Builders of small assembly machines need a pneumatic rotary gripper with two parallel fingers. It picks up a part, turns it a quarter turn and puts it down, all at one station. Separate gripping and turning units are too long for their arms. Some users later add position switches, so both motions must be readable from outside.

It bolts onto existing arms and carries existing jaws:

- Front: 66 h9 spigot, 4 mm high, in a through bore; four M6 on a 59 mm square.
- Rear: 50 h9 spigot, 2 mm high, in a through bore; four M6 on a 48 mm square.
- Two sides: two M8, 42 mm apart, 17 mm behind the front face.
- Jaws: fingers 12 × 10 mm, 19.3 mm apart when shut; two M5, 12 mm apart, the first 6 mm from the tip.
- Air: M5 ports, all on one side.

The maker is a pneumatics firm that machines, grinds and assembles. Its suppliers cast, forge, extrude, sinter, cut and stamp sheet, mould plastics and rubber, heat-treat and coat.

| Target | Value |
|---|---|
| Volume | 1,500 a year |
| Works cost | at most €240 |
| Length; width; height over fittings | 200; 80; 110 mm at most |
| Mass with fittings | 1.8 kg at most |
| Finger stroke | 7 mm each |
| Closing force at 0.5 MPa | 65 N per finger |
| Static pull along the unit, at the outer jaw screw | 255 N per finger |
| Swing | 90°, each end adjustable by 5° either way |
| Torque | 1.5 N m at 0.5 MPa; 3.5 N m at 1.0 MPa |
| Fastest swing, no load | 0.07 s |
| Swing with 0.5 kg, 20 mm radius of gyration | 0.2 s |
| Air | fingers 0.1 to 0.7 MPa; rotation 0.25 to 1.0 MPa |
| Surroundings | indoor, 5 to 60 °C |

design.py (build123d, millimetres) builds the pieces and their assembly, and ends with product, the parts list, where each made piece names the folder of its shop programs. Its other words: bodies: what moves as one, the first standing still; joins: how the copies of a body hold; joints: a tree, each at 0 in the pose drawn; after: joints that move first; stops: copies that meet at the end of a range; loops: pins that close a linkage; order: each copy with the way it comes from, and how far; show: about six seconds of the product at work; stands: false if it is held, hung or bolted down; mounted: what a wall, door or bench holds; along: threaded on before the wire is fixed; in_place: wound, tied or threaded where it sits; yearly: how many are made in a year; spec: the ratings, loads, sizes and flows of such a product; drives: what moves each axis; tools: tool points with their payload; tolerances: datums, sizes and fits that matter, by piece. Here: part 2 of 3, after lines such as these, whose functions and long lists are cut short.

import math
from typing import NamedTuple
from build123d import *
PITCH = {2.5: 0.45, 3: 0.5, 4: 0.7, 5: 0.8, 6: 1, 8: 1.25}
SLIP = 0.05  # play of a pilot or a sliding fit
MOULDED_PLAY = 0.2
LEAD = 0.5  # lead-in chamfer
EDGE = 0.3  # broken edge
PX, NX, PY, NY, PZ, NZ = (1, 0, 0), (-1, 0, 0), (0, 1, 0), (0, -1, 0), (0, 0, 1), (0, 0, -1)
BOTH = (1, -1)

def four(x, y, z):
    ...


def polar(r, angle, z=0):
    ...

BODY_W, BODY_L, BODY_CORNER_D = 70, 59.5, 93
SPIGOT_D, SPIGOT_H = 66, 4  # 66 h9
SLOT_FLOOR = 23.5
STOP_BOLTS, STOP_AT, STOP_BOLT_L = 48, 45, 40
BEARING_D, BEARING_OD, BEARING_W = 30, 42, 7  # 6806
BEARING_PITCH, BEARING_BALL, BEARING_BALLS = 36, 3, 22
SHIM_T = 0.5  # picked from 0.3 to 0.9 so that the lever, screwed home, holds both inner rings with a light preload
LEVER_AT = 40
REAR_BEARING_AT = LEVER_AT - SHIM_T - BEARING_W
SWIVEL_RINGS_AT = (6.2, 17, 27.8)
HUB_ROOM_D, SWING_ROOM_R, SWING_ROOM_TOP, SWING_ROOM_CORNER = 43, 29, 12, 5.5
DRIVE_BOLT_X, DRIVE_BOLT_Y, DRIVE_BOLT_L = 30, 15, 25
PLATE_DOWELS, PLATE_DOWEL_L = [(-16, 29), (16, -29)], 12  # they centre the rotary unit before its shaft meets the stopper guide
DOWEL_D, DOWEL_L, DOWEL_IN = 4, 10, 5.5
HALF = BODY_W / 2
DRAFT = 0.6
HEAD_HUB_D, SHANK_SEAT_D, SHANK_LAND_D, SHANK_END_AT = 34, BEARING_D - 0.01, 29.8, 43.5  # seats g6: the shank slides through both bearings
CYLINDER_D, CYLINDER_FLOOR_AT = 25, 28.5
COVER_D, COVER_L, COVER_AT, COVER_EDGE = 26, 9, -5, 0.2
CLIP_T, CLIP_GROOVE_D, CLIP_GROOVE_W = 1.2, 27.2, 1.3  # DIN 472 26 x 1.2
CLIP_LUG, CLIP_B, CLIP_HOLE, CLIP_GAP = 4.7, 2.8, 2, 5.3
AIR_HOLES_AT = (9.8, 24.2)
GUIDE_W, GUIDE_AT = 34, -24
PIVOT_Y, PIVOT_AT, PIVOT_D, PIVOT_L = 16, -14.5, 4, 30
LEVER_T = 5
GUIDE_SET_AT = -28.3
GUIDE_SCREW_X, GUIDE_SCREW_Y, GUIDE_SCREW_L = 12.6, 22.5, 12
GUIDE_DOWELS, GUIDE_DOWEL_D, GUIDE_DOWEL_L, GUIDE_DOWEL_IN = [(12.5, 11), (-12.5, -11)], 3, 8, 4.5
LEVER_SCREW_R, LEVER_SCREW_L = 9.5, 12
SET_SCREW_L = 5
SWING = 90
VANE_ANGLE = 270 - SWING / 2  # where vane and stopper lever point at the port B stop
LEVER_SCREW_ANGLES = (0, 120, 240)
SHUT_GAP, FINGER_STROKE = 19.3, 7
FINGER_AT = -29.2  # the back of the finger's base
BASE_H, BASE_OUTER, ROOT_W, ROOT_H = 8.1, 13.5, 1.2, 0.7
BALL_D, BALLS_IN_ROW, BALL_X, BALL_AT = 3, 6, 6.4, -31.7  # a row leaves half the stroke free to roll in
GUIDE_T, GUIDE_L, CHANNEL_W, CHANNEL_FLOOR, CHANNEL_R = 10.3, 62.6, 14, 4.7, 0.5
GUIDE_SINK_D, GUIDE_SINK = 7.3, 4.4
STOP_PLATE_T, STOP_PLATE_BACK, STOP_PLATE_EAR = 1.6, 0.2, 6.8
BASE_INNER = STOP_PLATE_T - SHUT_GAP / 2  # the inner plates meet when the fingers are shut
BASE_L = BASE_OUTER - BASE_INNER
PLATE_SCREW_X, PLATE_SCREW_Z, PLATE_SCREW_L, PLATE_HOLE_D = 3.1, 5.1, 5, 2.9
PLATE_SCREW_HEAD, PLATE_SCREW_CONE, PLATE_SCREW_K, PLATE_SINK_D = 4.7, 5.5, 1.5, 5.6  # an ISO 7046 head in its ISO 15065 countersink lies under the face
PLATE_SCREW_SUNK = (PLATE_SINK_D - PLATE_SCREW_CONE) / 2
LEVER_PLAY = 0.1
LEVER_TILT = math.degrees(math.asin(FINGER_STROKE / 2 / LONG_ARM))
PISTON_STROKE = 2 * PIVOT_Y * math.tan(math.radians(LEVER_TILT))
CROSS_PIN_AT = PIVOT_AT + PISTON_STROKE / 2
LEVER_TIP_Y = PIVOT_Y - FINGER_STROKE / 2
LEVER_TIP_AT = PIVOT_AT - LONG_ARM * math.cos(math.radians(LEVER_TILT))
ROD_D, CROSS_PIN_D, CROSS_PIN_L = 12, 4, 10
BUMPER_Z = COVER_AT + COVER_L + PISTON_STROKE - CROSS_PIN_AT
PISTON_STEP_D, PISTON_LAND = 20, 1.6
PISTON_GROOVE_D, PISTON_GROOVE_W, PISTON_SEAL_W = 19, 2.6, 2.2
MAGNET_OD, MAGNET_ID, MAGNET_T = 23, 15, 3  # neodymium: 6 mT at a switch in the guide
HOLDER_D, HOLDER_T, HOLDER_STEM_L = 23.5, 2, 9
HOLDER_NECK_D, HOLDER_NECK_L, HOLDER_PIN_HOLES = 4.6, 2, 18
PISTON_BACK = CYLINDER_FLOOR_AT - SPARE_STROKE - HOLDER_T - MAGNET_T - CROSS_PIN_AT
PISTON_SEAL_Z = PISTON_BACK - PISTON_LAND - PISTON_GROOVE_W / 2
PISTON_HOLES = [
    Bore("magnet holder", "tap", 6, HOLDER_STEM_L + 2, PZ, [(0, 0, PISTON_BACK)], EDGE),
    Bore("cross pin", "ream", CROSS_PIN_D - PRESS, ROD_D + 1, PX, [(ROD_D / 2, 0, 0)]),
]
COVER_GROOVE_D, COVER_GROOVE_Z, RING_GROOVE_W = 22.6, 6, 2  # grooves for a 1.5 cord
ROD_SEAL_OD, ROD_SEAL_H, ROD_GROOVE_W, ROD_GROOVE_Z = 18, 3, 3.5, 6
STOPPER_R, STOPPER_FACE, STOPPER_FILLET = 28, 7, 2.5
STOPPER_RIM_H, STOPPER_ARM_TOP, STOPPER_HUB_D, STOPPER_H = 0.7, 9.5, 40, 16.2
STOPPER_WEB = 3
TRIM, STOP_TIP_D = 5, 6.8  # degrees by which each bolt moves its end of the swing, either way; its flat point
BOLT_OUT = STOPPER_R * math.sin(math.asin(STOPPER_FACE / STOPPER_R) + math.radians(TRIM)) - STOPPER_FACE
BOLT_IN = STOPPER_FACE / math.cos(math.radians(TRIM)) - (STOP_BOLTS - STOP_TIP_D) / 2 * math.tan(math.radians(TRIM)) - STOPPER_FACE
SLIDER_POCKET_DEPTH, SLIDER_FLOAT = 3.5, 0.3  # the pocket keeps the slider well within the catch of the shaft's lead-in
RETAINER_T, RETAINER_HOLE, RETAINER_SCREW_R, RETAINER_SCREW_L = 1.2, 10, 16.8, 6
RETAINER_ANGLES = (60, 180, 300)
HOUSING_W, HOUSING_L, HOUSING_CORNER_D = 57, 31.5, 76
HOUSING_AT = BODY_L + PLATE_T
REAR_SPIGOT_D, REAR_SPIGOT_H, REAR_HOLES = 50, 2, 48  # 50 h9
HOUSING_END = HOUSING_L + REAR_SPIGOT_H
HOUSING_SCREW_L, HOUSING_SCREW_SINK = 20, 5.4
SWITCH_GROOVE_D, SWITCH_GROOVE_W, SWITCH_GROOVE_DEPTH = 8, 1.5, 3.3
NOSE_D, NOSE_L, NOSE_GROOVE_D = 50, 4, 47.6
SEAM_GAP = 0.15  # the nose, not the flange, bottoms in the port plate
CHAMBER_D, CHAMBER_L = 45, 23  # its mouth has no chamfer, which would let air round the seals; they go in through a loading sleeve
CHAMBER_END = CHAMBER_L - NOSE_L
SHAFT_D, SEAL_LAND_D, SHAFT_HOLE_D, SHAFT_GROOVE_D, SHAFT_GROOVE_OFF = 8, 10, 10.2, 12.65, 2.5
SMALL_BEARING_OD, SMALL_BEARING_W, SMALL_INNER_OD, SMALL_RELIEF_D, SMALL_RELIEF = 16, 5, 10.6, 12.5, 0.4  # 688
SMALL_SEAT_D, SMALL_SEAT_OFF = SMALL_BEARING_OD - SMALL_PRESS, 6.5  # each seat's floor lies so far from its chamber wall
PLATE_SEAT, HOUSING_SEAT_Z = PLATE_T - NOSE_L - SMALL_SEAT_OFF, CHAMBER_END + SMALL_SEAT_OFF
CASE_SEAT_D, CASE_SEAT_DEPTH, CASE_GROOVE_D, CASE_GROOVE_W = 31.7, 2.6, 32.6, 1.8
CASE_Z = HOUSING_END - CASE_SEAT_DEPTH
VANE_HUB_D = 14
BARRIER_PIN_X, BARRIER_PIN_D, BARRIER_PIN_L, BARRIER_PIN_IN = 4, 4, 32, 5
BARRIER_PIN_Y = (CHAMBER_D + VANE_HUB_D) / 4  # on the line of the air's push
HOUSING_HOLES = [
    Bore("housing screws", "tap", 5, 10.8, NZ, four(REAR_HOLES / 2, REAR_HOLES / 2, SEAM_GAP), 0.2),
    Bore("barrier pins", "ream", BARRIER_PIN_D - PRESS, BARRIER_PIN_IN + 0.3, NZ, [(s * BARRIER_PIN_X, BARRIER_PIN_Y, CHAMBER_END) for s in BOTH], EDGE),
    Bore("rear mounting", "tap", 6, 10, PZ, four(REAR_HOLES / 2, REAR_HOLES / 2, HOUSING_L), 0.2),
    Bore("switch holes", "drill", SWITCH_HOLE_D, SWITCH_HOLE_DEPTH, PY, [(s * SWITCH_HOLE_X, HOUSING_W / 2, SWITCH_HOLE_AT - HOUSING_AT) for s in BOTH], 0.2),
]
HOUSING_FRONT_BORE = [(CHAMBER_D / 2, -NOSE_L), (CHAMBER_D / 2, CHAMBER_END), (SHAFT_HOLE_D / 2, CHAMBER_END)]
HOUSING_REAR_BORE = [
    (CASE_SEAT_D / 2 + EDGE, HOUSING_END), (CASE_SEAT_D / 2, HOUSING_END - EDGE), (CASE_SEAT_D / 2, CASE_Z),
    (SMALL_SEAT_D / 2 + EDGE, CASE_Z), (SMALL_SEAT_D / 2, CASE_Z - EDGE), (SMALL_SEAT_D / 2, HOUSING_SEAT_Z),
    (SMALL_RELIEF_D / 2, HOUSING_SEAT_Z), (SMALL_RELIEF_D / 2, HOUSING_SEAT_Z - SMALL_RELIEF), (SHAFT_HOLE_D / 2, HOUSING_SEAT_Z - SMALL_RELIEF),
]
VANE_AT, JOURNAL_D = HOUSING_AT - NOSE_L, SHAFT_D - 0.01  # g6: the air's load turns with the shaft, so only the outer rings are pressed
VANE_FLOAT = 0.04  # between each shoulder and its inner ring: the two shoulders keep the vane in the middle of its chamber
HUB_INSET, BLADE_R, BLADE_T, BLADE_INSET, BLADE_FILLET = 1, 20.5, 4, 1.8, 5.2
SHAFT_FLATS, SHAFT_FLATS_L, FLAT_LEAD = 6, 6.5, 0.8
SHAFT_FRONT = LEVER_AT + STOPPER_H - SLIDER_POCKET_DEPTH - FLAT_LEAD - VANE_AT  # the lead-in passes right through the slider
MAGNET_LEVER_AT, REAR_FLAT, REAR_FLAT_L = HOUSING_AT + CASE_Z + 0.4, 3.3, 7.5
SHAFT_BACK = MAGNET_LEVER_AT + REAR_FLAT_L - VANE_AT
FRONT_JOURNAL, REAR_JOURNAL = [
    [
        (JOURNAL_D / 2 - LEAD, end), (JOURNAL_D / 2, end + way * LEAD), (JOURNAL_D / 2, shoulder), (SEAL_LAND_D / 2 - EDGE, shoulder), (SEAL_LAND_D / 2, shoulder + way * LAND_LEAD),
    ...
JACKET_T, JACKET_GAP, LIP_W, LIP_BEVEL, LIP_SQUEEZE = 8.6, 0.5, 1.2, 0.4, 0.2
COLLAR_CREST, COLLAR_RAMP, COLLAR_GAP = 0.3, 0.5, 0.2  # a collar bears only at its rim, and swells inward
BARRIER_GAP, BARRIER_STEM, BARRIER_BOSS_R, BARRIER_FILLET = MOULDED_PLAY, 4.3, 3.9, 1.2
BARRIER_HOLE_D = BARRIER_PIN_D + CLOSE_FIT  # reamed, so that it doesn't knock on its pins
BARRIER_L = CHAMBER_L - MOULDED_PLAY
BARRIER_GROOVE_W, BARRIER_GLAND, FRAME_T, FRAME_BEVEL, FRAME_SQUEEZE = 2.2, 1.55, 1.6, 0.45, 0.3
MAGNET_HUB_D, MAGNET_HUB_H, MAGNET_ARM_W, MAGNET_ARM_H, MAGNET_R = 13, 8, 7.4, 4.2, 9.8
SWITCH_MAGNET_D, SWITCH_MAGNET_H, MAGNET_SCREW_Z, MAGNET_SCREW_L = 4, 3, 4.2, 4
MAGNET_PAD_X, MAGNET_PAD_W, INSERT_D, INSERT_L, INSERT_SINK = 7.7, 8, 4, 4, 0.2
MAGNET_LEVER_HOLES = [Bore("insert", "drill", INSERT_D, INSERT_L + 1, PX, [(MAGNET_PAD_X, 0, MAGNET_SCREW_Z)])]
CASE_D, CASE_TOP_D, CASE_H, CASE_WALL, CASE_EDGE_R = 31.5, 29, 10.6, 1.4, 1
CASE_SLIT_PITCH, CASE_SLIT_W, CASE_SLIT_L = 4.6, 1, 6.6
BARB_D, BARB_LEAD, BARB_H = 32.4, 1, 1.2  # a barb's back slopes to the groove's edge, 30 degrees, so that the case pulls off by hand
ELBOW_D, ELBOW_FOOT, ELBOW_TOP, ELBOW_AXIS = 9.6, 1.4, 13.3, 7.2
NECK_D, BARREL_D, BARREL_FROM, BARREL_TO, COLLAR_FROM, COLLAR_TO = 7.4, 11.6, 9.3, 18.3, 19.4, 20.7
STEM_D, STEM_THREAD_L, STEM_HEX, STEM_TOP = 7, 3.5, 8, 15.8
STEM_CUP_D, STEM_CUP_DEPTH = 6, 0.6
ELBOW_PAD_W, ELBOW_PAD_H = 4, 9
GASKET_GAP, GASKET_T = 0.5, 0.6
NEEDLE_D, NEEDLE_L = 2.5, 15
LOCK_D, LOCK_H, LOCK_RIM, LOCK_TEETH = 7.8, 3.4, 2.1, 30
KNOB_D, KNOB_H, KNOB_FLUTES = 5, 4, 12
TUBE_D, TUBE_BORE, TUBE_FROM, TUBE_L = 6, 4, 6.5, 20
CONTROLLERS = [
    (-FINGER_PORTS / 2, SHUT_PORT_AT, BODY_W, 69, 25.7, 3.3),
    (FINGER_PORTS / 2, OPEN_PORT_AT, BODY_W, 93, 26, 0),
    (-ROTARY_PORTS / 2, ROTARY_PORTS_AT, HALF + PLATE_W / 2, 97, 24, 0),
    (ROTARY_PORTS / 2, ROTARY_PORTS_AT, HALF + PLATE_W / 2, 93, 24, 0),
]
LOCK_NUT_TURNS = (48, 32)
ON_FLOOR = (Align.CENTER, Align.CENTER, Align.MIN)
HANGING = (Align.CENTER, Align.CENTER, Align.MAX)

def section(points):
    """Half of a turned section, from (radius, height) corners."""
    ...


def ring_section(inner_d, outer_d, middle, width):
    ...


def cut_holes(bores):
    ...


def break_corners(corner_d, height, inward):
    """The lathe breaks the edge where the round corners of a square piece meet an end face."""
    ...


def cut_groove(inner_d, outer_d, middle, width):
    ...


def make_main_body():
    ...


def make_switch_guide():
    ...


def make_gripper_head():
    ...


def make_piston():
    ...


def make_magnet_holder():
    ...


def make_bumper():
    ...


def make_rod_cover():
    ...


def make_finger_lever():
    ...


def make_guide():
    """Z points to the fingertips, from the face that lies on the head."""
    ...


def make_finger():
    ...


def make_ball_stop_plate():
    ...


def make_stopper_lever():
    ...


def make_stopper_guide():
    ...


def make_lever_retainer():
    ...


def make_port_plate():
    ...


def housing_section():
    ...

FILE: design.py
def make_vane_housing():
    nose = (NOSE_D - SLIP) / 2
    with BuildPart() as housing:
        extrude(Pos(Z=SEAM_GAP) * housing_section(), HOUSING_L - SEAM_GAP)
        break_corners(HOUSING_CORNER_D, SEAM_GAP, 1)
        break_corners(HOUSING_CORNER_D, HOUSING_L, -1)
        revolve(section([(0, -NOSE_L), (nose - EDGE, -NOSE_L), (nose, EDGE - NOSE_L), (nose, SEAM_GAP), (0, SEAM_GAP)]), Axis.Z)
        revolve(section([(0, HOUSING_L), (REAR_SPIGOT_D / 2, HOUSING_L), (REAR_SPIGOT_D / 2, HOUSING_END - LEAD), (REAR_SPIGOT_D / 2 - LEAD, HOUSING_END), (0, HOUSING_END)]), Axis.Z)
        revolve(section([(0, -NOSE_L), *HOUSING_FRONT_BORE, *HOUSING_REAR_BORE[::-1], (0, HOUSING_END)]), Axis.Z, mode=Mode.SUBTRACT)
        cut_groove(NOSE_GROOVE_D, NOSE_D, -NOSE_L / 2, RING_GROOVE_W)
        cut_groove(SHAFT_D, SHAFT_GROOVE_D, CHAMBER_END + SHAFT_GROOVE_OFF, RING_GROOVE_W)
        cut_groove(CASE_TOP_D, CASE_GROOVE_D, CASE_Z + CASE_GROOVE_W / 2, CASE_GROOVE_W)
        cut_holes(HOUSING_HOLES)
        with Locations(*[Plane((x, y - SWITCH_GROOVE_DEPTH, z), z_dir=PY) for x, y, z in HOUSING_HOLES[-1].mouths]):
            Cylinder(SWITCH_GROOVE_D / 2, SWITCH_GROOVE_W, align=ON_FLOOR, mode=Mode.SUBTRACT)
    return housing.part


def blade_outline():
    with BuildSketch() as outline:
        Rectangle(BLADE_R, BLADE_T, align=(Align.MIN, Align.CENTER))
        Circle(BLADE_R, mode=Mode.INTERSECT)
        Circle(VANE_HUB_D / 2)
        fillet([v for v in outline.vertices() if 0 < v.X < VANE_HUB_D and abs(v.Y) > 1], BLADE_FILLET)
    return outline.sketch


def make_vane_shaft():
    with BuildPart() as shaft:
        revolve(section([(0, SHAFT_FRONT), *FRONT_JOURNAL, *REAR_JOURNAL[::-1], (0, SHAFT_BACK)]), Axis.Z)
        extrude(Pos(Z=BLADE_INSET) * blade_outline(), CHAMBER_L - 2 * BLADE_INSET)
        with BuildSketch(Plane.YZ):
            with Locations(((SHAFT_FLATS - LEVER_PLAY) / 2, SHAFT_FRONT)):
                Polygon((-FLAT_LEAD, 0), (SHAFT_D, 0), (SHAFT_D, SHAFT_FLATS_L), (0, SHAFT_FLATS_L), (0, FLAT_LEAD), align=None)
            mirror(about=Plane.YZ)
        extrude(amount=SHAFT_D, both=True, mode=Mode.SUBTRACT)
        with Locations((REAR_FLAT + SHAFT_D / 2, 0, SHAFT_BACK)):
            Box(SHAFT_D, SHAFT_D, REAR_FLAT_L, align=HANGING, mode=Mode.SUBTRACT)
    return shaft.part


def make_vane_seal():
    """NBR moulded over the blade. The lip on its three free sides runs into a thin collar on each end of the hub; between these the barrier's seal slides on steel."""
    hub, land = VANE_HUB_D / 2, SEAL_LAND_D / 2
    collar = [(land, HUB_INSET), (land, COLLAR_GAP), (hub - COLLAR_CREST - COLLAR_RAMP, COLLAR_GAP), (hub - COLLAR_CREST, -LIP_SQUEEZE), (hub, -LIP_SQUEEZE), (hub, HUB_INSET)]
    with BuildPart() as seal:
        with Locations((0, 0, CHAMBER_L / 2)):
            Box(CHAMBER_D / 2 + LIP_SQUEEZE, LIP_W, CHAMBER_L + 2 * LIP_SQUEEZE, align=(Align.MIN, Align.CENTER, Align.CENTER))
        chamfer(seal.edges().filter_by(Plane.XZ), LIP_BEVEL)
        with BuildSketch(Plane.XY.offset(JACKET_GAP)):
            Rectangle(CHAMBER_D, JACKET_T, align=(Align.MIN, Align.CENTER))
            Circle(CHAMBER_D / 2 - JACKET_GAP, mode=Mode.INTERSECT)
        extrude(amount=CHAMBER_L - 2 * JACKET_GAP)
        Cylinder(hub, 3 * CHAMBER_L, mode=Mode.SUBTRACT)
        revolve(section(collar), Axis.Z)
        revolve(section([(r, CHAMBER_L - z) for r, z in collar]), Axis.Z)
        extrude(Pos(Z=BLADE_INSET) * blade_outline(), CHAMBER_L - 2 * BLADE_INSET, mode=Mode.SUBTRACT)
    return seal.part


def barrier_section(inset):
    """A stem from the hub to the wall, with a boss on each side of its middle: no part of it stands out more than its own thickness."""
    wall = CHAMBER_D / 2 - BARRIER_GAP
    with BuildSketch() as outline:
        Rectangle(BARRIER_STEM - 2 * inset, wall, align=(Align.CENTER, Align.MIN))
        with Locations(*[(s * BARRIER_PIN_X, BARRIER_PIN_Y) for s in BOTH]):
            Circle(BARRIER_BOSS_R - inset)
        fillet([v for v in outline.vertices() if 0.01 < abs(v.Y - BARRIER_PIN_Y) < BARRIER_BOSS_R], BARRIER_FILLET + inset)
        Circle(wall - inset, mode=Mode.INTERSECT)
        Circle(VANE_HUB_D / 2 + BARRIER_GAP + inset, mode=Mode.SUBTRACT)
        with Locations((0, CHAMBER_D / 2), (0, VANE_HUB_D / 2)):
            Rectangle(BARRIER_GROOVE_W + 2 * inset, 2 * (BARRIER_GLAND + inset), mode=Mode.SUBTRACT)
    return outline.sketch


def make_barrier():
    """Its middle, where the mould parts, is Z = 0."""
    inset = BARRIER_L / 2 * math.tan(math.radians(DRAFT))
    with BuildPart() as barrier:
        loft([barrier_section(0), Pos(Z=BARRIER_L / 2) * barrier_section(inset)], ruled=True)
        with Locations((0, 0, CHAMBER_L / 2)):
            Box(BARRIER_GROOVE_W + 4 * inset, 2 * CHAMBER_D, BARRIER_GLAND, align=HANGING, mode=Mode.SUBTRACT)
        with Locations(*[(s * BARRIER_PIN_X, BARRIER_PIN_Y) for s in BOTH]):
            Cylinder(BARRIER_HOLE_D / 2, BARRIER_L, mode=Mode.SUBTRACT)
        mirror(about=Plane.XY)
    return barrier.part


def make_barrier_seal():
    """A frame that is stretched into the barrier's groove: X is radial and Y along the chamber."""
    span = (CHAMBER_D - VANE_HUB_D) / 2
    with BuildPart() as seal:
        Box(span + 2 * FRAME_SQUEEZE, CHAMBER_L + 2 * FRAME_SQUEEZE, FRAME_T)
        chamfer(seal.edges().filter_by(Plane.XY), FRAME_BEVEL)
        Box(span - 2 * BARRIER_GLAND, CHAMBER_L - 2 * BARRIER_GLAND, FRAME_T, mode=Mode.SUBTRACT)
    return seal.part


def shaft_hole():
    """It fits at the top, and opens downward."""
    with BuildPart() as hole:
        with BuildSketch(Plane.XY.offset(MAGNET_HUB_H)):
            Circle((SHAFT_D + MOULDED_PLAY) / 2)
            with Locations((REAR_FLAT + MOULDED_PLAY / 2, 0)):
                Rectangle(SHAFT_D, SHAFT_D, align=(Align.MIN, Align.CENTER), mode=Mode.SUBTRACT)
        extrude(amount=-MAGNET_HUB_H, taper=-DRAFT)
    return hole.part


def magnet_lever_moulding():
    with BuildPart() as lever:
        with BuildSketch():
            Circle(MAGNET_HUB_D / 2)
        extrude(amount=MAGNET_HUB_H, taper=1)
        with BuildSketch():
            RectangleRounded(MAGNET_PAD_X, MAGNET_PAD_W, 1.5, align=(Align.MIN, Align.CENTER))
        extrude(amount=MAGNET_HUB_H, taper=1)
        with BuildSketch():
            with Locations((-MAGNET_R / 2, 0)):
                SlotCenterToCenter(MAGNET_R, MAGNET_ARM_W)
        extrude(amount=MAGNET_ARM_H, taper=DRAFT)
        add(shaft_hole(), mode=Mode.SUBTRACT)
        with Locations((-MAGNET_R, 0, MAGNET_ARM_H)):
            Cylinder((SWITCH_MAGNET_D + MOULDED_PLAY) / 2, SWITCH_MAGNET_H, align=HANGING, mode=Mode.SUBTRACT)
    return lever.part


def make_magnet_lever():
    with BuildPart() as lever:
        add(magnet_lever_moulding())
        cut_holes(MAGNET_LEVER_HOLES)
    return lever.part


def case_outside():
    with BuildPart() as outside:
        revolve(section([(0, 0), (CASE_D / 2 - 0.1, 0), (CASE_D / 2 + 0.03, BARB_H), (CASE_D / 2, CASE_SEAT_DEPTH), (CASE_TOP_D / 2, CASE_H), (0, CASE_H)]), Axis.Z)
        fillet(outside.edges().sort_by(Axis.Z)[-1], CASE_EDGE_R)
    return outside.part


def case_barbs():
    foot = (CASE_SEAT_D - BARB_D / 2, 2 * CASE_GROOVE_W - BARB_H)  # the back runs on through the groove's edge into the wall
    with BuildPart() as barbs:
        revolve(section([(foot[0], 0), (CASE_D / 2 - 0.1, 0), (BARB_D / 2, BARB_LEAD), (BARB_D / 2, BARB_H), foot]), Axis.Z)
        with BuildSketch():
            with PolarLocations(CASE_D / 2, 4):
                Rectangle(CASE_D / 2, CASE_SLIT_PITCH - CASE_SLIT_W)
        extrude(amount=CASE_SEAT_DEPTH, mode=Mode.INTERSECT)
    return barbs.part


def make_rear_case():
    lean = CASE_SLIT_L * math.tan(math.radians(1))
    with BuildPart() as case:
        add(case_outside())
        add(case_barbs())
        revolve(section([(0, 0), (CASE_D / 2 - CASE_WALL + 0.1, 0), (CASE_D / 2 - CASE_WALL, CASE_SEAT_DEPTH), (CASE_TOP_D / 2 - CASE_WALL + 0.2, CASE_H - CASE_WALL), (0, CASE_H - CASE_WALL)]), Axis.Z, mode=Mode.SUBTRACT)
        with BuildSketch(Plane.XZ, Plane.YZ):
            with Locations(*[(s * CASE_SLIT_PITCH / 2, 0) for s in BOTH]):
                Trapezoid(CASE_SLIT_W + 2 * lean, CASE_SLIT_L, 89, align=(Align.CENTER, Align.MIN))
        extrude(amount=CASE_D, both=True, mode=Mode.SUBTRACT)
    return case.part


# ================================================================ bought parts
def cut_socket(across, top, depth):
    with BuildSketch(Plane.XY.offset(top)) as socket:
        RegularPolygon(across / 2, 6, major_radius=False)
    extrude(socket.sketch, -depth, mode=Mode.SUBTRACT)


def make_cap_screw(d, length):
    """ISO 4762"""
    head_d, key = {4: (7, 3), 5: (8.5, 4), 6: (10, 5)}[d]
    with BuildPart() as screw:
        revolve(section([(0, -length), (0.38 * d, -length), (d / 2, 0.12 * d - length), (d / 2, 0), (head_d / 2, 0), (head_d / 2, 0.9 * d), (0.45 * head_d, d), (0, d)]), Axis.Z)
        cut_socket(key, d, 0.55 * d)
    return screw.part


def make_button_screw(length):
    """ISO 7380 M3"""
    with BuildPart() as screw:
        revolve(section([(0, -length), (1.15, -length), (1.5, 0.35 - length), (1.5, 0), (2.85, 0), (2.85, 0.25), (2.6, 0.65), (1.2, 1.65), (0, 1.65)]), Axis.Z)
        cut_socket(2, 1.65, 1)
    return screw.part


def make_set_screw(d, length):
    """ISO 4026"""
    key, tip = {3: (1.5, 0.35), 5: (2.5, 0.6), 8: (4, 0.6)}[d]
    with BuildPart() as screw:
        Cylinder(d / 2, length, align=HANGING)
        chamfer(screw.edges().filter_by(GeomType.CIRCLE), tip)
        cut_socket(key, 0, min(0.39 * length, 0.7 * d))
    return screw.part


def make_plate_screw():
    """ISO 7046 M2.5, countersunk with a cross recess"""
    rim = (PLATE_SCREW_CONE - PLATE_SCREW_HEAD) / 2
    with BuildPart() as screw:
        revolve(section([(0, -PLATE_SCREW_L), (1, -PLATE_SCREW_L), (1.25, 0.25 - PLATE_SCREW_L), (1.25, -PLATE_SCREW_K), (PLATE_SCREW_HEAD / 2, -rim), (PLATE_SCREW_HEAD / 2, 0), (0, 0)]), Axis.Z)
        with BuildSketch(Plane.XZ, Plane.YZ):
            Polygon((-1.4, 0), (-0.4, -1.4), (0.4, -1.4), (1.4, 0), align=None)
        extrude(amount=0.3, both=True, mode=Mode.SUBTRACT)
    return screw.part


def make_lock_nut():
    """ISO 4032 M8"""
    with BuildPart() as nut:
        with BuildSketch():
            RegularPolygon(6.5, 6, major_radius=False)
        extrude(amount=6.8)
        revolve(section([(4, 0), (6.4, 0), (7.6, 0.8), (7.6, 6), (6.4, 6.8), (4, 6.8)]), Axis.Z, mode=Mode.INTERSECT)
    return nut.part


def make_pin(d, length):
    with BuildPart() as pin:
        Cylinder(d / 2, length, align=ON_FLOOR)
        chamfer(pin.edges().filter_by(GeomType.CIRCLE), 0.1 * d)
    return pin.part


def make_insert():
    """Heat-set, M3"""
    with BuildPart() as insert:
        Cylinder(INSERT_D / 2, INSERT_L, align=HANGING)
        Hole(1.5)
    return insert.part


def make_ball():
    with BuildPart() as ball:
        Sphere(BALL_D / 2)
    return ball.part


def make_o_ring(bore, cord):
    with BuildPart() as ring:
        Torus((bore + cord) / 2, cord / 2)
    return ring.part


def make_ring(bore, outside, width):
    with BuildPart() as ring:
        revolve(ring_section(bore, outside, width / 2, width), Axis.Z)
        chamfer(ring.edges().filter_by(GeomType.CIRCLE), 0.25)
    return ring.part


def make_shim():
    with BuildPart() as shim:
        revolve(ring_section(BEARING_D, HEAD_HUB_D, SHIM_T / 2, SHIM_T), Axis.Z)
    return shim.part


def make_main_ring(bore, outside):
    with BuildPart() as ring:
        add(make_ring(bore, outside, BEARING_W))
        with Locations((0, 0, BEARING_W / 2)):
            Torus(BEARING_PITCH / 2, 0.52 * BEARING_BALL, mode=Mode.SUBTRACT)
    return ring.part


def make_main_balls():
    with BuildPart() as balls:
        revolve(ring_section(BEARING_PITCH - 1, BEARING_PITCH + 1, BEARING_W / 2 + 0.6, 2.4), Axis.Z)
        with Locations((0, 0, BEARING_W / 2)):
            with PolarLocations(BEARING_PITCH / 2, BEARING_BALLS):
                Sphere(BEARING_BALL / 2)
    return balls.part


def make_circlip():
    outer = CLIP_GROOVE_D / 2
    reach, across = outer - CLIP_LUG + CLIP_HOLE, CLIP_GAP / 2 + CLIP_HOLE
    turn = math.asin(across / reach)
    with BuildPart() as ring:
        with BuildSketch() as flat:
            Circle(outer + CLIP_B)
            with Locations((0, -0.2 * CLIP_B)):
                Circle(outer - 0.8 * CLIP_B, mode=Mode.SUBTRACT)
            with Locations(Location((0, 0, 0), (0, 0, math.degrees(turn)))):
                with Locations((-CLIP_GAP / 4, -outer)):
                    Rectangle(2 * CLIP_HOLE + CLIP_GAP / 2, 2 * CLIP_LUG)
            mirror(about=Plane.YZ)
            Circle(outer, mode=Mode.INTERSECT)
            Rectangle(CLIP_GAP, 2 * outer, align=(Align.CENTER, Align.MAX), mode=Mode.SUBTRACT)
            fillet(flat.vertices(), 0.2 * CLIP_B)
            with Locations(*[(s * across, -reach * math.cos(turn)) for s in BOTH]):
                Circle(CLIP_HOLE / 2, mode=Mode.SUBTRACT)
        extrude(amount=CLIP_T)
    return ring.part


def make_rod_seal():
    """A U-cup; its lips open toward the piston."""
    inner, outer, top = ROD_D / 2, ROD_SEAL_OD / 2, ROD_SEAL_H
    with BuildPart() as seal:
        revolve(section([
            (inner + 0.1, 0), (outer - 0.1, 0), (outer - 0.1, top / 2), (outer + 0.2, top - 0.4), (outer - 0.5, top), (outer - 1, top / 2),
            (inner + 1, top / 2), (inner + 0.5, top), (inner - 0.2, top - 0.4), (inner + 0.1, top / 2),
        ]), Axis.Z)
    return seal.part


def make_piston_seal():
    with BuildPart() as seal:
        with BuildSketch(Plane.XZ):
            with Locations(((CYLINDER_D + PISTON_GROOVE_D) / 4, 0)):
                SlotOverall((CYLINDER_D - PISTON_GROOVE_D) / 2 + 0.45, PISTON_SEAL_W)
        revolve(axis=Axis.Z)
    return seal.part


def make_controller_stem():
    with BuildPart() as stem:
        revolve(section([(0, -STEM_THREAD_L), (2.1, -STEM_THREAD_L), (2.5, 0.4 - STEM_THREAD_L), (2.5, GASKET_GAP), (STEM_HEX / 2, GASKET_GAP), (STEM_HEX / 2, ELBOW_FOOT), (STEM_D / 2, ELBOW_FOOT), (STEM_D / 2, ELBOW_TOP), (0, ELBOW_TOP)]), Axis.Z)
        with BuildSketch(Plane.XY.offset(ELBOW_TOP)):
            RegularPolygon(STEM_HEX / 2, 6, major_radius=False, rotation=20)
        extrude(amount=STEM_TOP - ELBOW_TOP)
        revolve(section([(STEM_HEX / 2 - 0.2, STEM_TOP), (STEM_HEX, STEM_TOP - 2), (STEM_HEX, STEM_TOP)]), Axis.Z, mode=Mode.SUBTRACT)
        with Locations((0, 0, STEM_TOP)):
            CounterBoreHole(NEEDLE_D / 2, STEM_CUP_D / 2, STEM_CUP_DEPTH)
        with Locations(Plane((0, 0, ELBOW_AXIS), z_dir=PX)):
            Cylinder(1, STEM_D, align=ON_FLOOR, mode=Mode.SUBTRACT)
    return stem.part


def make_controller_gasket():
    with BuildPart() as gasket:
        revolve(ring_section(5, STEM_HEX - 0.2, GASKET_GAP / 2, GASKET_T), Axis.Z)
    return gasket.part


def make_controller_elbow():
    barrel = [
        (0, 0), (NECK_D / 2, 0), (NECK_D / 2, BARREL_FROM - 2), (BARREL_D / 2 - 1, BARREL_FROM - 1.5), (BARREL_D / 2, BARREL_FROM), (BARREL_D / 2, BARREL_TO), (TUBE_D / 2 + 1, BARREL_TO),
        (TUBE_D / 2 + 1, COLLAR_FROM), (BARREL_D / 2 - 0.1, COLLAR_FROM), (BARREL_D / 2 - 0.1, COLLAR_TO - 0.4), (BARREL_D / 2 - 0.6, COLLAR_TO), (0, COLLAR_TO),
    ]
    with BuildPart() as elbow:
        with Locations((0, 0, ELBOW_FOOT)):
            Cylinder(ELBOW_D / 2, ELBOW_TOP - ELBOW_FOOT, align=ON_FLOOR)
        fillet(elbow.edges().filter_by(GeomType.CIRCLE), 0.5)
        with Locations((0, 0, ELBOW_AXIS)):
            Box(ELBOW_PAD_W, ELBOW_D + 0.1, ELBOW_PAD_H)
        along = Plane((0, 0, ELBOW_AXIS), z_dir=PX)
        revolve(along * section(barrel), Axis(along.origin, PX))
        Hole(STEM_D / 2)
        revolve(along * section([(0, 0), (1.25, 0), (1.25, TUBE_FROM), (TUBE_D / 2, TUBE_FROM), (TUBE_D / 2, COLLAR_TO), (0, COLLAR_TO)]), Axis(along.origin, PX), mode=Mode.SUBTRACT)
    return elbow.part


def make_controller_needle():
    with BuildPart() as needle:
        revolve(section([(0, -NEEDLE_L), (0.3, -NEEDLE_L), (NEEDLE_D / 2, 3 - NEEDLE_L), (NEEDLE_D / 2, -1), (0, -1)]), Axis.Z)
    return needle.part


def make_controller_knob():
    with BuildPart() as knob:
        Cone(KNOB_D / 2 + 0.1, KNOB_D / 2 - 0.15, KNOB_H, align=HANGING)
        chamfer(knob.edges().sort_by(Axis.Z)[-1], EDGE)
        with PolarLocations(KNOB_D / 2 + 0.15, KNOB_FLUTES, start_angle=15):
            Cylinder(0.45, KNOB_H, align=HANGING, mode=Mode.SUBTRACT)
        with Locations((0, 0, -1)):
            Cylinder(NEEDLE_D / 2, KNOB_H, align=HANGING, mode=Mode.SUBTRACT)
    return knob.part


def make_controller_lock_nut():
    with BuildPart() as nut:
        Cylinder(KNOB_D / 2 + 0.3, LOCK_H - LOCK_RIM, align=ON_FLOOR)
        with BuildSketch(Plane.XY.offset(LOCK_H - LOCK_RIM)):
            Polygon(*[polar(LOCK_D / 2 - 0.25 * (k % 2), 180 * k / LOCK_TEETH)[:2] for k in range(2 * LOCK_TEETH)], align=None)
        extrude(amount=LOCK_RIM)
        with Locations((0, 0, LOCK_H)):
            CounterBoreHole(NEEDLE_D / 2, KNOB_D / 2 + 0.4, LOCK_RIM - 0.6)
    return nut.part


def make_tube():
    with BuildPart() as tube:
        revolve(ring_section(TUBE_BORE, TUBE_D, TUBE_L / 2, TUBE_L), Axis.Z)
    return tube.part


# ================================================================ where things sit
AXIS = Plane((0, 0, HALF), x_dir=NX, z_dir=PY).location
FORWARD = Rot(0, 180, 0)
SIDES = [Rot(0, 0, 0), Rot(0, 0, 180)]  # the upper and the lower finger


def at(z, x=0, y=0):
    return AXIS * Pos(x, y, z)


def with_vane(z):
    return at(z) * Rot(0, 0, VANE_ANGLE)


FINGER_PLACES = [AXIS * side * Pos(0, SHUT_GAP / 2, FINGER_AT) * FORWARD for side in SIDES]
LEVER_PLACES = [AXIS * side * Plane((0, PIVOT_Y, PIVOT_AT), x_dir=PY, z_dir=NX).location * Rot(0, 0, LEVER_TILT) * Pos(Z=-LEVER_T / 2) for side in SIDES]
STOP_PLATE_PLACES = [finger * Plane((0, y, 0), x_dir=x_dir, z_dir=out).location for finger in FINGER_PLACES for y, x_dir, out in ((BASE_INNER, PX, NY), (BASE_OUTER, NX, PY))]
BALL_PLACES = [finger * Pos(s * BALL_X, BASE_INNER + (k + 0.5) * BASE_L / BALLS_IN_ROW, FINGER_AT - BALL_AT) for finger in FINGER_PLACES for k in range(BALLS_IN_ROW) for s in BOTH]
CONTROLLER_PLACES = [Location((x, y, z), turn) for x, y, z, turn, _, _ in CONTROLLERS]
MAIN_BEARINGS_AT = (-SPIGOT_H, REAR_BEARING_AT)

VANE_BEARINGS_AT = (BODY_L + PLATE_SEAT - SMALL_BEARING_W, HOUSING_AT + HOUSING_SEAT_Z)
CHAMBER_MIDDLE_AT = VANE_AT + CHAMBER_L / 2
SET_SCREW_OUT = Rot(0, -90, 0)

if __name__ == "__main__":
    finger, lever, stop_plate, plate_screw, ball = make_finger(), make_finger_lever(), make_ball_stop_plate(), make_plate_screw(), make_ball()
    outer_ring, inner_ring, bearing_balls = make_main_ring(BEARING_PITCH + 1.8, BEARING_OD), make_main_ring(BEARING_D, BEARING_PITCH - 1.8), make_main_balls()
    small_outer, small_inner = make_ring(SMALL_INNER_OD + 0.2, SMALL_BEARING_OD, SMALL_BEARING_W), make_ring(SHAFT_D, SMALL_INNER_OD, SMALL_BEARING_W)
    swivel_ring, shaft_ring = make_o_ring(29.5, 2), make_o_ring(SEAL_LAND_D, 1.5)
    stop_bolt, lock_nut, set_screw = make_set_screw(8, STOP_BOLT_L), make_lock_nut(), make_set_screw(5, SET_SCREW_L)
    guide_screw, lever_screw, retainer_screw = make_cap_screw(4, GUIDE_SCREW_L), make_cap_screw(6, LEVER_SCREW_L), make_button_screw(RETAINER_SCREW_L)
    drive_bolt, housing_screw = make_cap_screw(4, DRIVE_BOLT_L), make_cap_screw(5, HOUSING_SCREW_L)
    dowel, guide_dowel, pivot_pin, barrier_pin = make_pin(DOWEL_D, PLATE_DOWEL_L), make_pin(GUIDE_DOWEL_D, GUIDE_DOWEL_L), make_pin(PIVOT_D, PIVOT_L), make_pin(BARRIER_PIN_D, BARRIER_PIN_L)
    stem, gasket, elbow, tube = make_controller_stem(), make_controller_gasket(), make_controller_elbow(), make_tube()
    needle, knob, needle_nut = make_controller_needle(), make_controller_knob(), make_controller_lock_nut()
    assembly = Compound(children=[
        at(0) * make_main_body(),  # Main body-1
        Pos(0, BODY_L, HALF + SLOT_FLOOR) * make_switch_guide(),  # Switch guide-1
        *[at(z) * outer_ring for z in MAIN_BEARINGS_AT],  # Main bearing outer ring
        *[at(z) * bearing_balls for z in MAIN_BEARINGS_AT],  # Main bearing balls
        *[at(z) * inner_ring for z in MAIN_BEARINGS_AT],  # Main bearing inner ring
        *[at(z) * swivel_ring for z in SWIVEL_RINGS_AT],  # Swivel O-ring
        *[Pos(s * STOP_BOLTS / 2, STOP_AT, HALF + STOPPER_FACE + STOP_BOLT_L) * stop_bolt for s in BOTH],  # Adjusting bolt
        *[Location((s * STOP_BOLTS / 2, STOP_AT, BODY_W), turn) * lock_nut for s, turn in zip(BOTH, LOCK_NUT_TURNS)],  # Lock nut
        *[at(BODY_L - DOWEL_IN, x, y) * dowel for x, y in PLATE_DOWELS],  # Plate dowel
        at(0) * make_gripper_head(),  # Gripper head-1
        at(CROSS_PIN_AT) * make_piston(),  # Piston-1
        at(CROSS_PIN_AT, -CROSS_PIN_L / 2) * Rot(0, 90, 0) * make_pin(CROSS_PIN_D, CROSS_PIN_L),  # Cross pin-1
        at(CROSS_PIN_AT + BUMPER_Z) * make_bumper(),  # Bumper-1
        at(CROSS_PIN_AT + PISTON_SEAL_Z) * make_piston_seal(),  # Piston seal-1
        at(CROSS_PIN_AT + PISTON_BACK) * make_ring(MAGNET_ID, MAGNET_OD, MAGNET_T),  # Piston magnet-1
        at(CROSS_PIN_AT + PISTON_BACK) * make_magnet_holder(),  # Magnet holder-1
        at(COVER_AT) * make_rod_cover(),  # Rod cover-1
        at(COVER_AT + COVER_GROOVE_Z) * make_o_ring(22, 1.5),  # Cover O-ring-1
        at(COVER_AT + ROD_GROOVE_Z - ROD_GROOVE_W / 2) * make_rod_seal(),  # Rod seal-1
        at(COVER_AT - CLIP_T) * Rot(0, 0, 90) * make_circlip(),  # Circlip-1
        *[place * lever for place in LEVER_PLACES],  # Finger lever
        *[at(PIVOT_AT, -PIVOT_L / 2, s * PIVOT_Y) * Rot(0, 90, 0) * pivot_pin for s in BOTH],  # Pivot pin
        *[at(PIVOT_AT, -PIVOT_L / 2 - SET_SCREW_L, s * PIVOT_Y) * SET_SCREW_OUT * set_screw for s in BOTH],  # Pivot set screw
        at(GUIDE_AT) * FORWARD * make_guide(),  # Guide-1
        *[at(GUIDE_AT + GUIDE_DOWEL_IN - GUIDE_DOWEL_L, x, y) * guide_dowel for x, y in GUIDE_DOWELS],  # Guide dowel
        *[at(z, x, y) * FORWARD * guide_screw for x, y, z in four(GUIDE_SCREW_X, GUIDE_SCREW_Y, GUIDE_AT - GUIDE_T + GUIDE_SINK)],  # Guide screw
        *[at(GUIDE_SET_AT, -(GUIDE_W - SLIP) / 2 - SET_SCREW_L, s * PIVOT_Y) * SET_SCREW_OUT * set_screw for s in BOTH],  # Guide set screw
        *[place * finger for place in FINGER_PLACES],  # Finger
        *[place * ball for place in BALL_PLACES],  # Ball
        *[place * stop_plate for place in STOP_PLATE_PLACES],  # Ball stop plate
        *[place * Pos(s * PLATE_SCREW_X, PLATE_SCREW_Z, STOP_PLATE_T - PLATE_SCREW_SUNK) * plate_screw for place in STOP_PLATE_PLACES for s in BOTH],  # Stop plate screw
        at(LEVER_AT - SHIM_T) * make_shim(),  # Bearing shim-1
        with_vane(LEVER_AT) * make_stopper_lever(),  # Stopper lever-1
        with_vane(SHANK_END_AT - DOWEL_IN) * Pos(polar(LEVER_SCREW_R, 180)) * make_pin(DOWEL_D, DOWEL_L),  # Parallel pin-1
        *[with_vane(SHANK_END_AT + STOPPER_WEB) * Pos(polar(LEVER_SCREW_R, a)) * lever_screw for a in LEVER_SCREW_ANGLES],  # Lever screw
        with_vane(LEVER_AT + STOPPER_H - SLIDER_POCKET_DEPTH) * make_stopper_guide(),  # Stopper guide-1
        with_vane(LEVER_AT + STOPPER_H) * make_lever_retainer(),  # Lever retainer-1
        *[with_vane(LEVER_AT + STOPPER_H + RETAINER_T) * Pos(polar(RETAINER_SCREW_R, a)) * retainer_screw for a in RETAINER_ANGLES],  # Retainer screw
        at(BODY_L) * make_port_plate(),  # Port plate-1
        at(HOUSING_AT) * make_vane_housing(),  # Vane housing-1
        at(HOUSING_AT - NOSE_L / 2) * make_o_ring(47, 1.5),  # Housing O-ring-1
        *[at(CHAMBER_MIDDLE_AT + s * (CHAMBER_L / 2 + SHAFT_GROOVE_OFF)) * shaft_ring for s in (-1, 1)],  # Shaft O-ring
        *[at(z) * small_outer for z in VANE_BEARINGS_AT],  # Vane bearing outer ring
        *[at(z) * small_inner for z in VANE_BEARINGS_AT],  # Vane bearing inner ring
        with_vane(VANE_AT) * make_vane_shaft(),  # Vane shaft-1
        with_vane(VANE_AT) * make_vane_seal(),  # Vane seal-1
        at(CHAMBER_MIDDLE_AT) * make_barrier(),  # Barrier-1
        at(CHAMBER_MIDDLE_AT, 0, BARRIER_PIN_Y) * Plane.YZ.location * make_barrier_seal(),  # Barrier seal-1
        *[at(HOUSING_AT + CHAMBER_END + BARRIER_PIN_IN - BARRIER_PIN_L, s * BARRIER_PIN_X, BARRIER_PIN_Y) * barrier_pin for s in BOTH],  # Barrier pin
        *[at(z, x, y) * FORWARD * housing_screw for x, y, z in four(REAR_HOLES / 2, REAR_HOLES / 2, BODY_L + HOUSING_SCREW_SINK)],  # Housing screw
        *[at(z, x, y) * drive_bolt for x, y, z in four(DRIVE_BOLT_X, DRIVE_BOLT_Y, HOUSING_AT)],  # Drive bolt
        with_vane(MAGNET_LEVER_AT) * make_magnet_lever(),  # Magnet lever-1
        with_vane(MAGNET_LEVER_AT + MAGNET_ARM_H - SWITCH_MAGNET_H) * Pos(-MAGNET_R, 0) * make_pin(SWITCH_MAGNET_D, SWITCH_MAGNET_H),  # Switch magnet-1
        with_vane(MAGNET_LEVER_AT + MAGNET_SCREW_Z) * Pos(MAGNET_PAD_X - INSERT_SINK, 0) * Rot(0, 90, 0) * make_insert(),  # Magnet lever insert-1
        with_vane(MAGNET_LEVER_AT + MAGNET_SCREW_Z) * Pos(REAR_FLAT + MAGNET_SCREW_L, 0) * Rot(0, 90, 0) * make_set_screw(3, MAGNET_SCREW_L),  # Magnet lever screw-1
        at(HOUSING_AT + CASE_Z) * make_rear_case(),  # Rear case-1
        *[place * stem for place in CONTROLLER_PLACES],  # Controller stem
        *[place * gasket for place in CONTROLLER_PLACES],  # Controller gasket
        *[place * elbow for place in CONTROLLER_PLACES],  # Controller elbow
        *[place * Pos(Z=c[4]) * needle for place, c in zip(CONTROLLER_PLACES, CONTROLLERS)],  # Controller needle
        *[place * Pos(Z=c[4]) * knob for place, c in zip(CONTROLLER_PLACES, CONTROLLERS)],  # Controller knob
        *[place * Pos(Z=STEM_TOP + c[5]) * needle_nut for place, c in zip(CONTROLLER_PLACES, CONTROLLERS)],  # Controller lock nut
        *[place * Pos(TUBE_FROM, 0, ELBOW_AXIS) * Rot(0, 90, 0) * tube for place in CONTROLLER_PLACES],  # Air tube
    ])


# ================================================================ the product
def copies(name, *numbers):
    return [f"{name}-{n}" for n in numbers]


def made(folder, material, finish, **more):
    return {"folder": folder, "material": material, "finish": finish, **more}


def thread(male, d, start, end):
    return {"male": male, "d": d, "pitch": PITCH[d], "from": [0, 0, start], "to": [0, 0, end]}


def put(names, way, travel):
    return {"put": [names] if isinstance(names, str) else names, "from": way, "travel": travel}


def main_bearing(n):
    return [f"Main bearing {part}-{n}" for part in ("outer ring", "balls", "inner ring")]


def vane_bearing(n):
    return [f"Vane bearing {part}-{n}" for part in ("outer ring", "inner ring")]


def finger_set(n):
    """A finger with its two stop plates, their screws and its two rows of balls."""
    return [f"Finger-{n}", *copies("Ball stop plate", 2 * n - 1, 2 * n), *copies("Stop plate screw", *range(4 * n - 3, 4 * n + 1)), *balls_of(n)]


def balls_of(n):
    return copies("Ball", *range(2 * BALLS_IN_ROW * (n - 1) + 1, 2 * BALLS_IN_ROW * n + 1))


def finger_steps(n, out):
    back = [-v for v in out]
    return [
        {"group": f"finger {n}", "steps": [{"put": [f"Finger-{n}"]}, put(f"Ball stop plate-{2 * n - 1}", back, 10), put(copies("Stop plate screw", 4 * n - 3, 4 * n - 2), back, 10)]},
        put(f"@finger {n}", out, 40),
        *[put(balls_of(n)[2 * k : 2 * k + 2], out, 35) for k in range(BALLS_IN_ROW)],
        put(f"Ball stop plate-{2 * n}", out, 15),
        put(copies("Stop plate screw", 4 * n - 1, 4 * n), out, 15),
    ]


def stop_joints(end, n, s):
    screw = {"type": "screw", "at": [s * STOP_BOLTS / 2, STOP_AT, BODY_W], "axis": UP, "pitch": PITCH[8], "holds_by": [f"Lock nut-{n}", "Main body-1"]}
    return [
        {"name": f"stop {end}", "on": "frame", "moves": f"stop {end}", "range": BOLT_TURNS, "after": {"rotation": SWING / 2, f"lock {end}": NUT_TURNS}, **screw},
        {"name": f"lock {end}", "on": f"stop {end}", "moves": f"lock {end}", "range": [0, NUT_TURNS], **screw},
    ]


def vane_seat(datums, floor, way):
    """The bands of a vane bearing's seat, which opens that way; its floor counts from the face on which plate and housing meet."""
    bore, step = [SMALL_SEAT_D / 2, 0, floor + way * SMALL_BEARING_W / 2], [(SMALL_SEAT_D + SMALL_RELIEF_D) / 4, 0, floor]
    return {"general": "ISO 2768-mK", "datums": datums, "features": [{"at": bore, "size": "JS6", "ra": 0.8}, {"at": step, "place": VANE_FLOAT / 2}]}


def lever_step(n, s):
    """The lever drops into the outer end of its slot, and its fork then slides over the cross pin."""
    hook = [0, -5.6 * math.sin(math.radians(LEVER_TILT)), s * 5.6 * math.cos(math.radians(LEVER_TILT))]
    return {"put": [f"Finger lever-{n}"], "path": [hook, [0, -35, 0]]}


FRONT, REAR, UP, DOWN, RIGHT = [0, -1, 0], [0, 1, 0], [0, 0, 1], [0, 0, -1], [1, 0, 0]
ALONG_VANE = [-math.cos(math.radians(VANE_ANGLE)), 0, math.sin(math.radians(VANE_ANGLE))]
BOLT_TURNS, NUT_TURNS = [360 * travel / PITCH[8] for travel in (BOLT_IN, BOLT_OUT)], 720
STOPS = [("B", 1, 1), ("A", 2, -1)]  # the end of the swing, its bolt's number and its side
ANODISED = "anodised aluminium"
MAIN_BEARING = "thin section bearing 30 x 42 x 7, radial, 2.9 kN"
CONTROLLER = "elbow speed controller M5, meter-out, push-in for 6 mm tube, 10 bar"
CONTROLLER_PARTS = ("stem", "gasket", "elbow", "needle", "knob", "lock nut")
TUBE_WAYS = [list(polar(1, c[3])) for c in CONTROLLERS]
TUBE_MOUTHS = [list((place * Pos(TUBE_FROM + TUBE_L - 1, 0, ELBOW_AXIS)).position) for place in CONTROLLER_PLACES]
AIR_ROOMS = [
    [0, AIR_HOLES_AT[0] - 2, HALF + PISTON_STEP_D / 2],
    [0, CYLINDER_FLOOR_AT - 1.5, HALF + (HOLDER_D + CYLINDER_D) / 4],
    *[[s * CHAMBER_D / 3, CHAMBER_MIDDLE_AT, HALF + VANE_HUB_D / 2] for s in (-1, 1)],
]

product = {
    "name": "Pneumatic rotary parallel gripper, 25 mm bore, 90 degrees",
    "yearly": 1500,
    "pieces": {
        "Main body": made("main_body", "aluminium 6063-T6", ANODISED, threads=[
            {"male": False, "d": 8, "pitch": PITCH[8], "from": [s * STOP_BOLTS / 2, HALF, STOP_AT], "to": [s * STOP_BOLTS / 2, SWING_ROOM_TOP, STOP_AT]} for s in BOTH
        ]),
        "Switch guide": made("switch_guide", "ABS", "#9a9c80 plastic"),
        "Gripper head": made("gripper_head", "aluminium 6061-T6", ANODISED),
        "Piston": made("piston", "stainless steel 303", "stainless steel", threads=[thread(False, 6, PISTON_BACK, PISTON_BACK - PISTON_HOLES[0].depth)]),
        "Magnet holder": made("magnet_holder", "aluminium 6061-T6", "aluminium", threads=[thread(True, 6, -HOLDER_NECK_L, -HOLDER_STEM_L)]),
        "Bumper": made("bumper", "rubber NBR", "black rubber"),
        "Rod cover": made("rod_cover", "aluminium 6061-T6", ANODISED),
        "Finger lever": made("finger_lever", "stainless steel 420", "stainless steel"),
        "Guide": made("guide", "stainless steel 420", "steel"),
        "Finger": made("finger", "stainless steel 420", "steel"),
        "Ball stop plate": made("ball_stop_plate", "stainless steel 304", "steel"),
        "Stopper lever": made("stopper_lever", "steel C45", "blackened steel"),
        "Stopper guide": made("stopper_guide", "stainless steel 420", "steel"),
        "Lever retainer": made("lever_retainer", "steel DC01", "zinc steel"),
        "Port plate": made("port_plate", "aluminium 6061-T6", ANODISED),
        "Vane housing": made("vane_housing", "aluminium 6063-T6", ANODISED),
        "Vane shaft": made("vane_shaft", "steel C45", "steel"),
        "Vane seal": made("vane_seal", "rubber NBR", "black rubber"),
        "Barrier": made("barrier", "PBT-GF30", "black plastic"),
        "Barrier seal": made("barrier_seal", "rubber NBR", "black rubber"),
        "Magnet lever": made("magnet_lever", "PBT-GF30", "white plastic"),
        "Rear case": made("rear_case", "ABS", "#9a9c80 plastic"),
        "Main bearing outer ring": {"bought": MAIN_BEARING, "material": "bearing steel", "finish": "ground steel", "grams": 12},
        "Main bearing balls": {"bought": MAIN_BEARING, "material": "steel balls in a brass cage", "finish": "brass", "grams": 2.8},
        "Main bearing inner ring": {"bought": MAIN_BEARING, "material": "bearing steel", "finish": "ground steel", "grams": 10.2},
        "Bearing shim": {"bought": "shim ring 30 x 34 x 0.5, steel, graded in steps of 0.02", "material": "hardened steel", "finish": "ground steel", "grams": 0.8},
        "Vane bearing outer ring": {"bought": "BEARING 688", "material": "bearing steel, clearance C3"},
        "Vane bearing inner ring": {"bought": "BEARING 688", "material": "bearing steel, clearance C3"},
        "Swivel O-ring": {"bought": "ORING 29.5x2", "material": "rubber NBR"},
        "Cover O-ring": {"bought": "ORING 22x1.5", "material": "rubber NBR"},
        "Housing O-ring": {"bought": "ORING 47x1.5", "material": "rubber NBR"},
        "Shaft O-ring": {"bought": "ORING 10x1.5", "material": "rubber NBR"},
        "Rod seal": {"bought": "pneumatic rod seal, U-cup 12 x 18 x 3, NBR", "material": "rubber NBR", "finish": "black rubber", "grams": 0.4},
        "Piston seal": {"bought": "pneumatic piston seal 25 x 19 x 2.2, NBR", "material": "rubber NBR", "finish": "black rubber", "grams": 0.5},
        "Piston magnet": {"bought": "ring magnet 23 x 15 x 3, magnetised along, neodymium", "material": "neodymium magnet", "finish": "nickel", "grams": 5.4},
        "Switch magnet": {"bought": "MAGNET 4x3"},
        "Circlip": {"bought": "bore circlip DIN 472 26 x 1.2, groove 27.2 x 1.3", "material": "spring steel", "finish": "blackened spring steel", "grams": 1.6},
        "Ball": {"bought": "BALL 3"},
        "Cross pin": {"bought": "hardened dowel pin 4 m6 x 10, steel, ISO 8734", "material": "hardened steel, 60 HRC", "finish": "ground steel", "grams": 1},
        "Pivot pin": {"bought": "hardened dowel pin 4 m6 x 30, steel, ISO 8734", "material": "hardened steel, 60 HRC", "finish": "ground steel", "grams": 3},
        "Parallel pin": {"bought": "ISO2338 4x10"},
        "Plate dowel": {"bought": "ISO2338 4x12"},
        "Guide dowel": {"bought": "ISO2338 3x8"},
        "Barrier pin": {"bought": "ISO2338 4x32"},
        "Adjusting bolt": {"bought": "ISO4026 M8x40", "material": "hardened steel", "finish": "nickel", "grams": 13},
        "Lock nut": {"bought": "ISO4032 M8", "material": "steel", "finish": "nickel", "grams": 5},
        "Pivot set screw": {"bought": "ISO4026 M5x5"},
        "Guide set screw": {"bought": "ISO4026 M5x5"},
        "Magnet lever insert": {"bought": "INSERT M3x4"},
        "Magnet lever screw": {"bought": "ISO4026 M3x4", "finish": "stainless steel"},
        "Guide screw": {"bought": "ISO4762 M4x12", "finish": "steel"},
        "Lever screw": {"bought": "ISO4762 M6x12"},
        "Retainer screw": {"bought": "ISO7380 M3x6"},
        "Housing screw": {"bought": "ISO4762 M5x20", "finish": "stainless steel"},
        "Drive bolt": {"bought": "ISO4762 M4x25", "finish": "stainless steel"},
        "Stop plate screw": {"bought": "countersunk cross-recess screw ISO 7046 M2.5 x 5", "material": "stainless steel", "finish": "steel", "grams": 0.2, "threads": [thread(True, 2.5, -PLATE_SCREW_K, -PLATE_SCREW_L)]},
        "Controller stem": {"bought": CONTROLLER, "material": "brass", "finish": "nickel", "grams": 4, "threads": [thread(True, 5, 0, -STEM_THREAD_L), thread(False, NEEDLE_D, STEM_TOP - STEM_CUP_DEPTH, ELBOW_TOP - 1)]},
        "Controller gasket": {"bought": CONTROLLER, "material": "rubber NBR", "finish": "black rubber", "grams": 0.1},
        "Controller elbow": {"bought": CONTROLLER, "material": "PBT", "finish": "#c9c8b2 plastic", "grams": 2},
        "Controller needle": {"bought": CONTROLLER, "material": "brass", "finish": "nickel", "grams": 0.5, "threads": [thread(True, NEEDLE_D, -KNOB_H, 3 - NEEDLE_L)]},
        "Controller knob": {"bought": CONTROLLER, "material": "PBT", "finish": "#c9c8b2 plastic", "grams": 0.1},
        "Controller lock nut": {"bought": CONTROLLER, "material": "brass", "finish": "nickel", "grams": 0.6, "threads": [thread(False, NEEDLE_D, LOCK_H - LOCK_RIM + 0.6, 0)]},
        "Air tube": {"bought": "polyurethane air tube 6 x 4, 10 bar", "material": "polyurethane", "finish": "black plastic", "grams": 0.4},
    },
    "bodies": {
        "frame": ["Main body-1"],
        "head": [
            "Gripper head-1", "Rod cover-1", "Cover O-ring-1", "Rod seal-1", "Circlip-1", "Guide-1", "Bearing shim-1", "Stopper lever-1", "Parallel pin-1", "Stopper guide-1", "Lever retainer-1",
            "Vane shaft-1", "Vane seal-1", "Magnet lever-1", "Switch magnet-1", "Magnet lever insert-1", "Magnet lever screw-1", *copies("Guide screw", 1, 2, 3, 4),
            *[c for name in ("Pivot pin", "Pivot set screw", "Guide dowel", "Guide set screw", "Main bearing inner ring", "Vane bearing inner ring") for c in copies(name, 1, 2)],
            *copies("Lever screw", 1, 2, 3), *copies("Retainer screw", 1, 2, 3),
        ],
        "piston": ["Piston-1", "Cross pin-1", "Bumper-1", "Piston seal-1", "Piston magnet-1", "Magnet holder-1"],
        "upper lever": ["Finger lever-1"],
        "lower lever": ["Finger lever-2"],
        "upper finger": finger_set(1),  # the balls roll half as far as their finger but are listed with it
        "lower finger": finger_set(2),
        **{f"stop {end}": [f"Adjusting bolt-{n}"] for end, n, _ in STOPS},
        **{f"lock {end}": [f"Lock nut-{n}"] for end, n, _ in STOPS},
    },
    "joins": [
        *[[f"Main bearing outer ring-{n}", "Main body-1", "press"] for n in (1, 2)],
        # Both vane bearings are pressed in with retaining compound on bare, activated seats: it keeps them when the warm aluminium lets go.
        ["Vane bearing outer ring-1", "Port plate-1", "press"],
        ["Vane bearing outer ring-2", "Vane housing-1", "press"],
        *[[f"{pin}-{n}", seat, "press"] for pin, seat in (("Plate dowel", "Main body-1"), ("Guide dowel", "Gripper head-1"), ("Barrier pin", "Vane housing-1")) for n in (1, 2)],
        ["Parallel pin-1", "Gripper head-1", "press"],
        ["Cross pin-1", "Piston-1", "press"],
        ["Bumper-1", "Piston-1", "press"],  # stretched over the rod
        ["Vane seal-1", "Vane shaft-1", "overmould"],
        ["Switch magnet-1", "Magnet lever-1", "glue"],
        ["Magnet lever insert-1", "Magnet lever-1", "press"],  # knurled and set in hot
        ["Rear case-1", "Vane housing-1", "snap"],
        ["Circlip-1", "Gripper head-1", "snap"],
        *[[f"Controller knob-{n}", f"Controller needle-{n}", "press"] for n in (1, 2, 3, 4)],
        *[[f"Air tube-{n}", f"Controller elbow-{n}", "press"] for n in (1, 2, 3, 4)],  # held by the fitting's collet and let go by its collar
    ],
    "joints": [
        {"name": "rotation", "type": "hinge", "on": "frame", "moves": "head", "at": [0, 0, HALF], "axis": REAR, "range": [-TRIM, SWING + TRIM], "after": {f"stop {end}": BOLT_TURNS[1] for end, _, _ in STOPS}},
        {"name": "grip", "type": "slide", "on": "head", "moves": "piston", "at": [0, CROSS_PIN_AT, HALF], "axis": FRONT, "range": [0, PISTON_STROKE]},
        *[{"name": f"{side} lever", "type": "hinge", "on": "head", "moves": f"{side} lever", "at": [0, PIVOT_AT, HALF + s * PIVOT_Y], "axis": [-s, 0, 0], "range": [0, 2 * LEVER_TILT]} for side, s in (("upper", 1), ("lower", -1))],
        *[{"name": f"{side} finger", "type": "slide", "on": "head", "moves": f"{side} finger", "at": [0, BALL_AT, HALF + s * LEVER_TIP_Y], "axis": [0, 0, s], "range": [0, FINGER_STROKE]} for side, s in (("upper", 1), ("lower", -1))],
        # As drawn, the bolts are locked for a swing from 0 to 90. With its nut slack, each moves its end by 5 degrees either way.
        # Bolts and nuts could be screwed right out; only the travel that sets the swing is listed
        *[joint for stop in STOPS for joint in stop_joints(*stop)],
    ],
    "loops": [
        *[{"type": "slot", "between": [f"{side} lever", "piston"], "at": [0, CROSS_PIN_AT, HALF], "axis": RIGHT, "along": [0, -PISTON_STROKE / 2, s * PIVOT_Y]} for side, s in (("upper", 1), ("lower", -1))],
        *[{"type": "slot", "between": [f"{side} finger", f"{side} lever"], "at": [0, LEVER_TIP_AT, HALF + s * LEVER_TIP_Y], "axis": RIGHT, "along": FRONT} for side, s in (("upper", 1), ("lower", -1))],
    ],
    "stops": [
        {"joint": "rotation", "at": -TRIM, "between": ["Stopper lever-1", "Adjusting bolt-1"]},
        {"joint": "rotation", "at": SWING + TRIM, "between": ["Stopper lever-1", "Adjusting bolt-2"]},
        {"joint": "grip", "at": 0, "between": ["Ball stop plate-1", "Ball stop plate-3"]},
        {"joint": "grip", "at": PISTON_STROKE, "between": ["Bumper-1", "Rod cover-1"]},
    ],
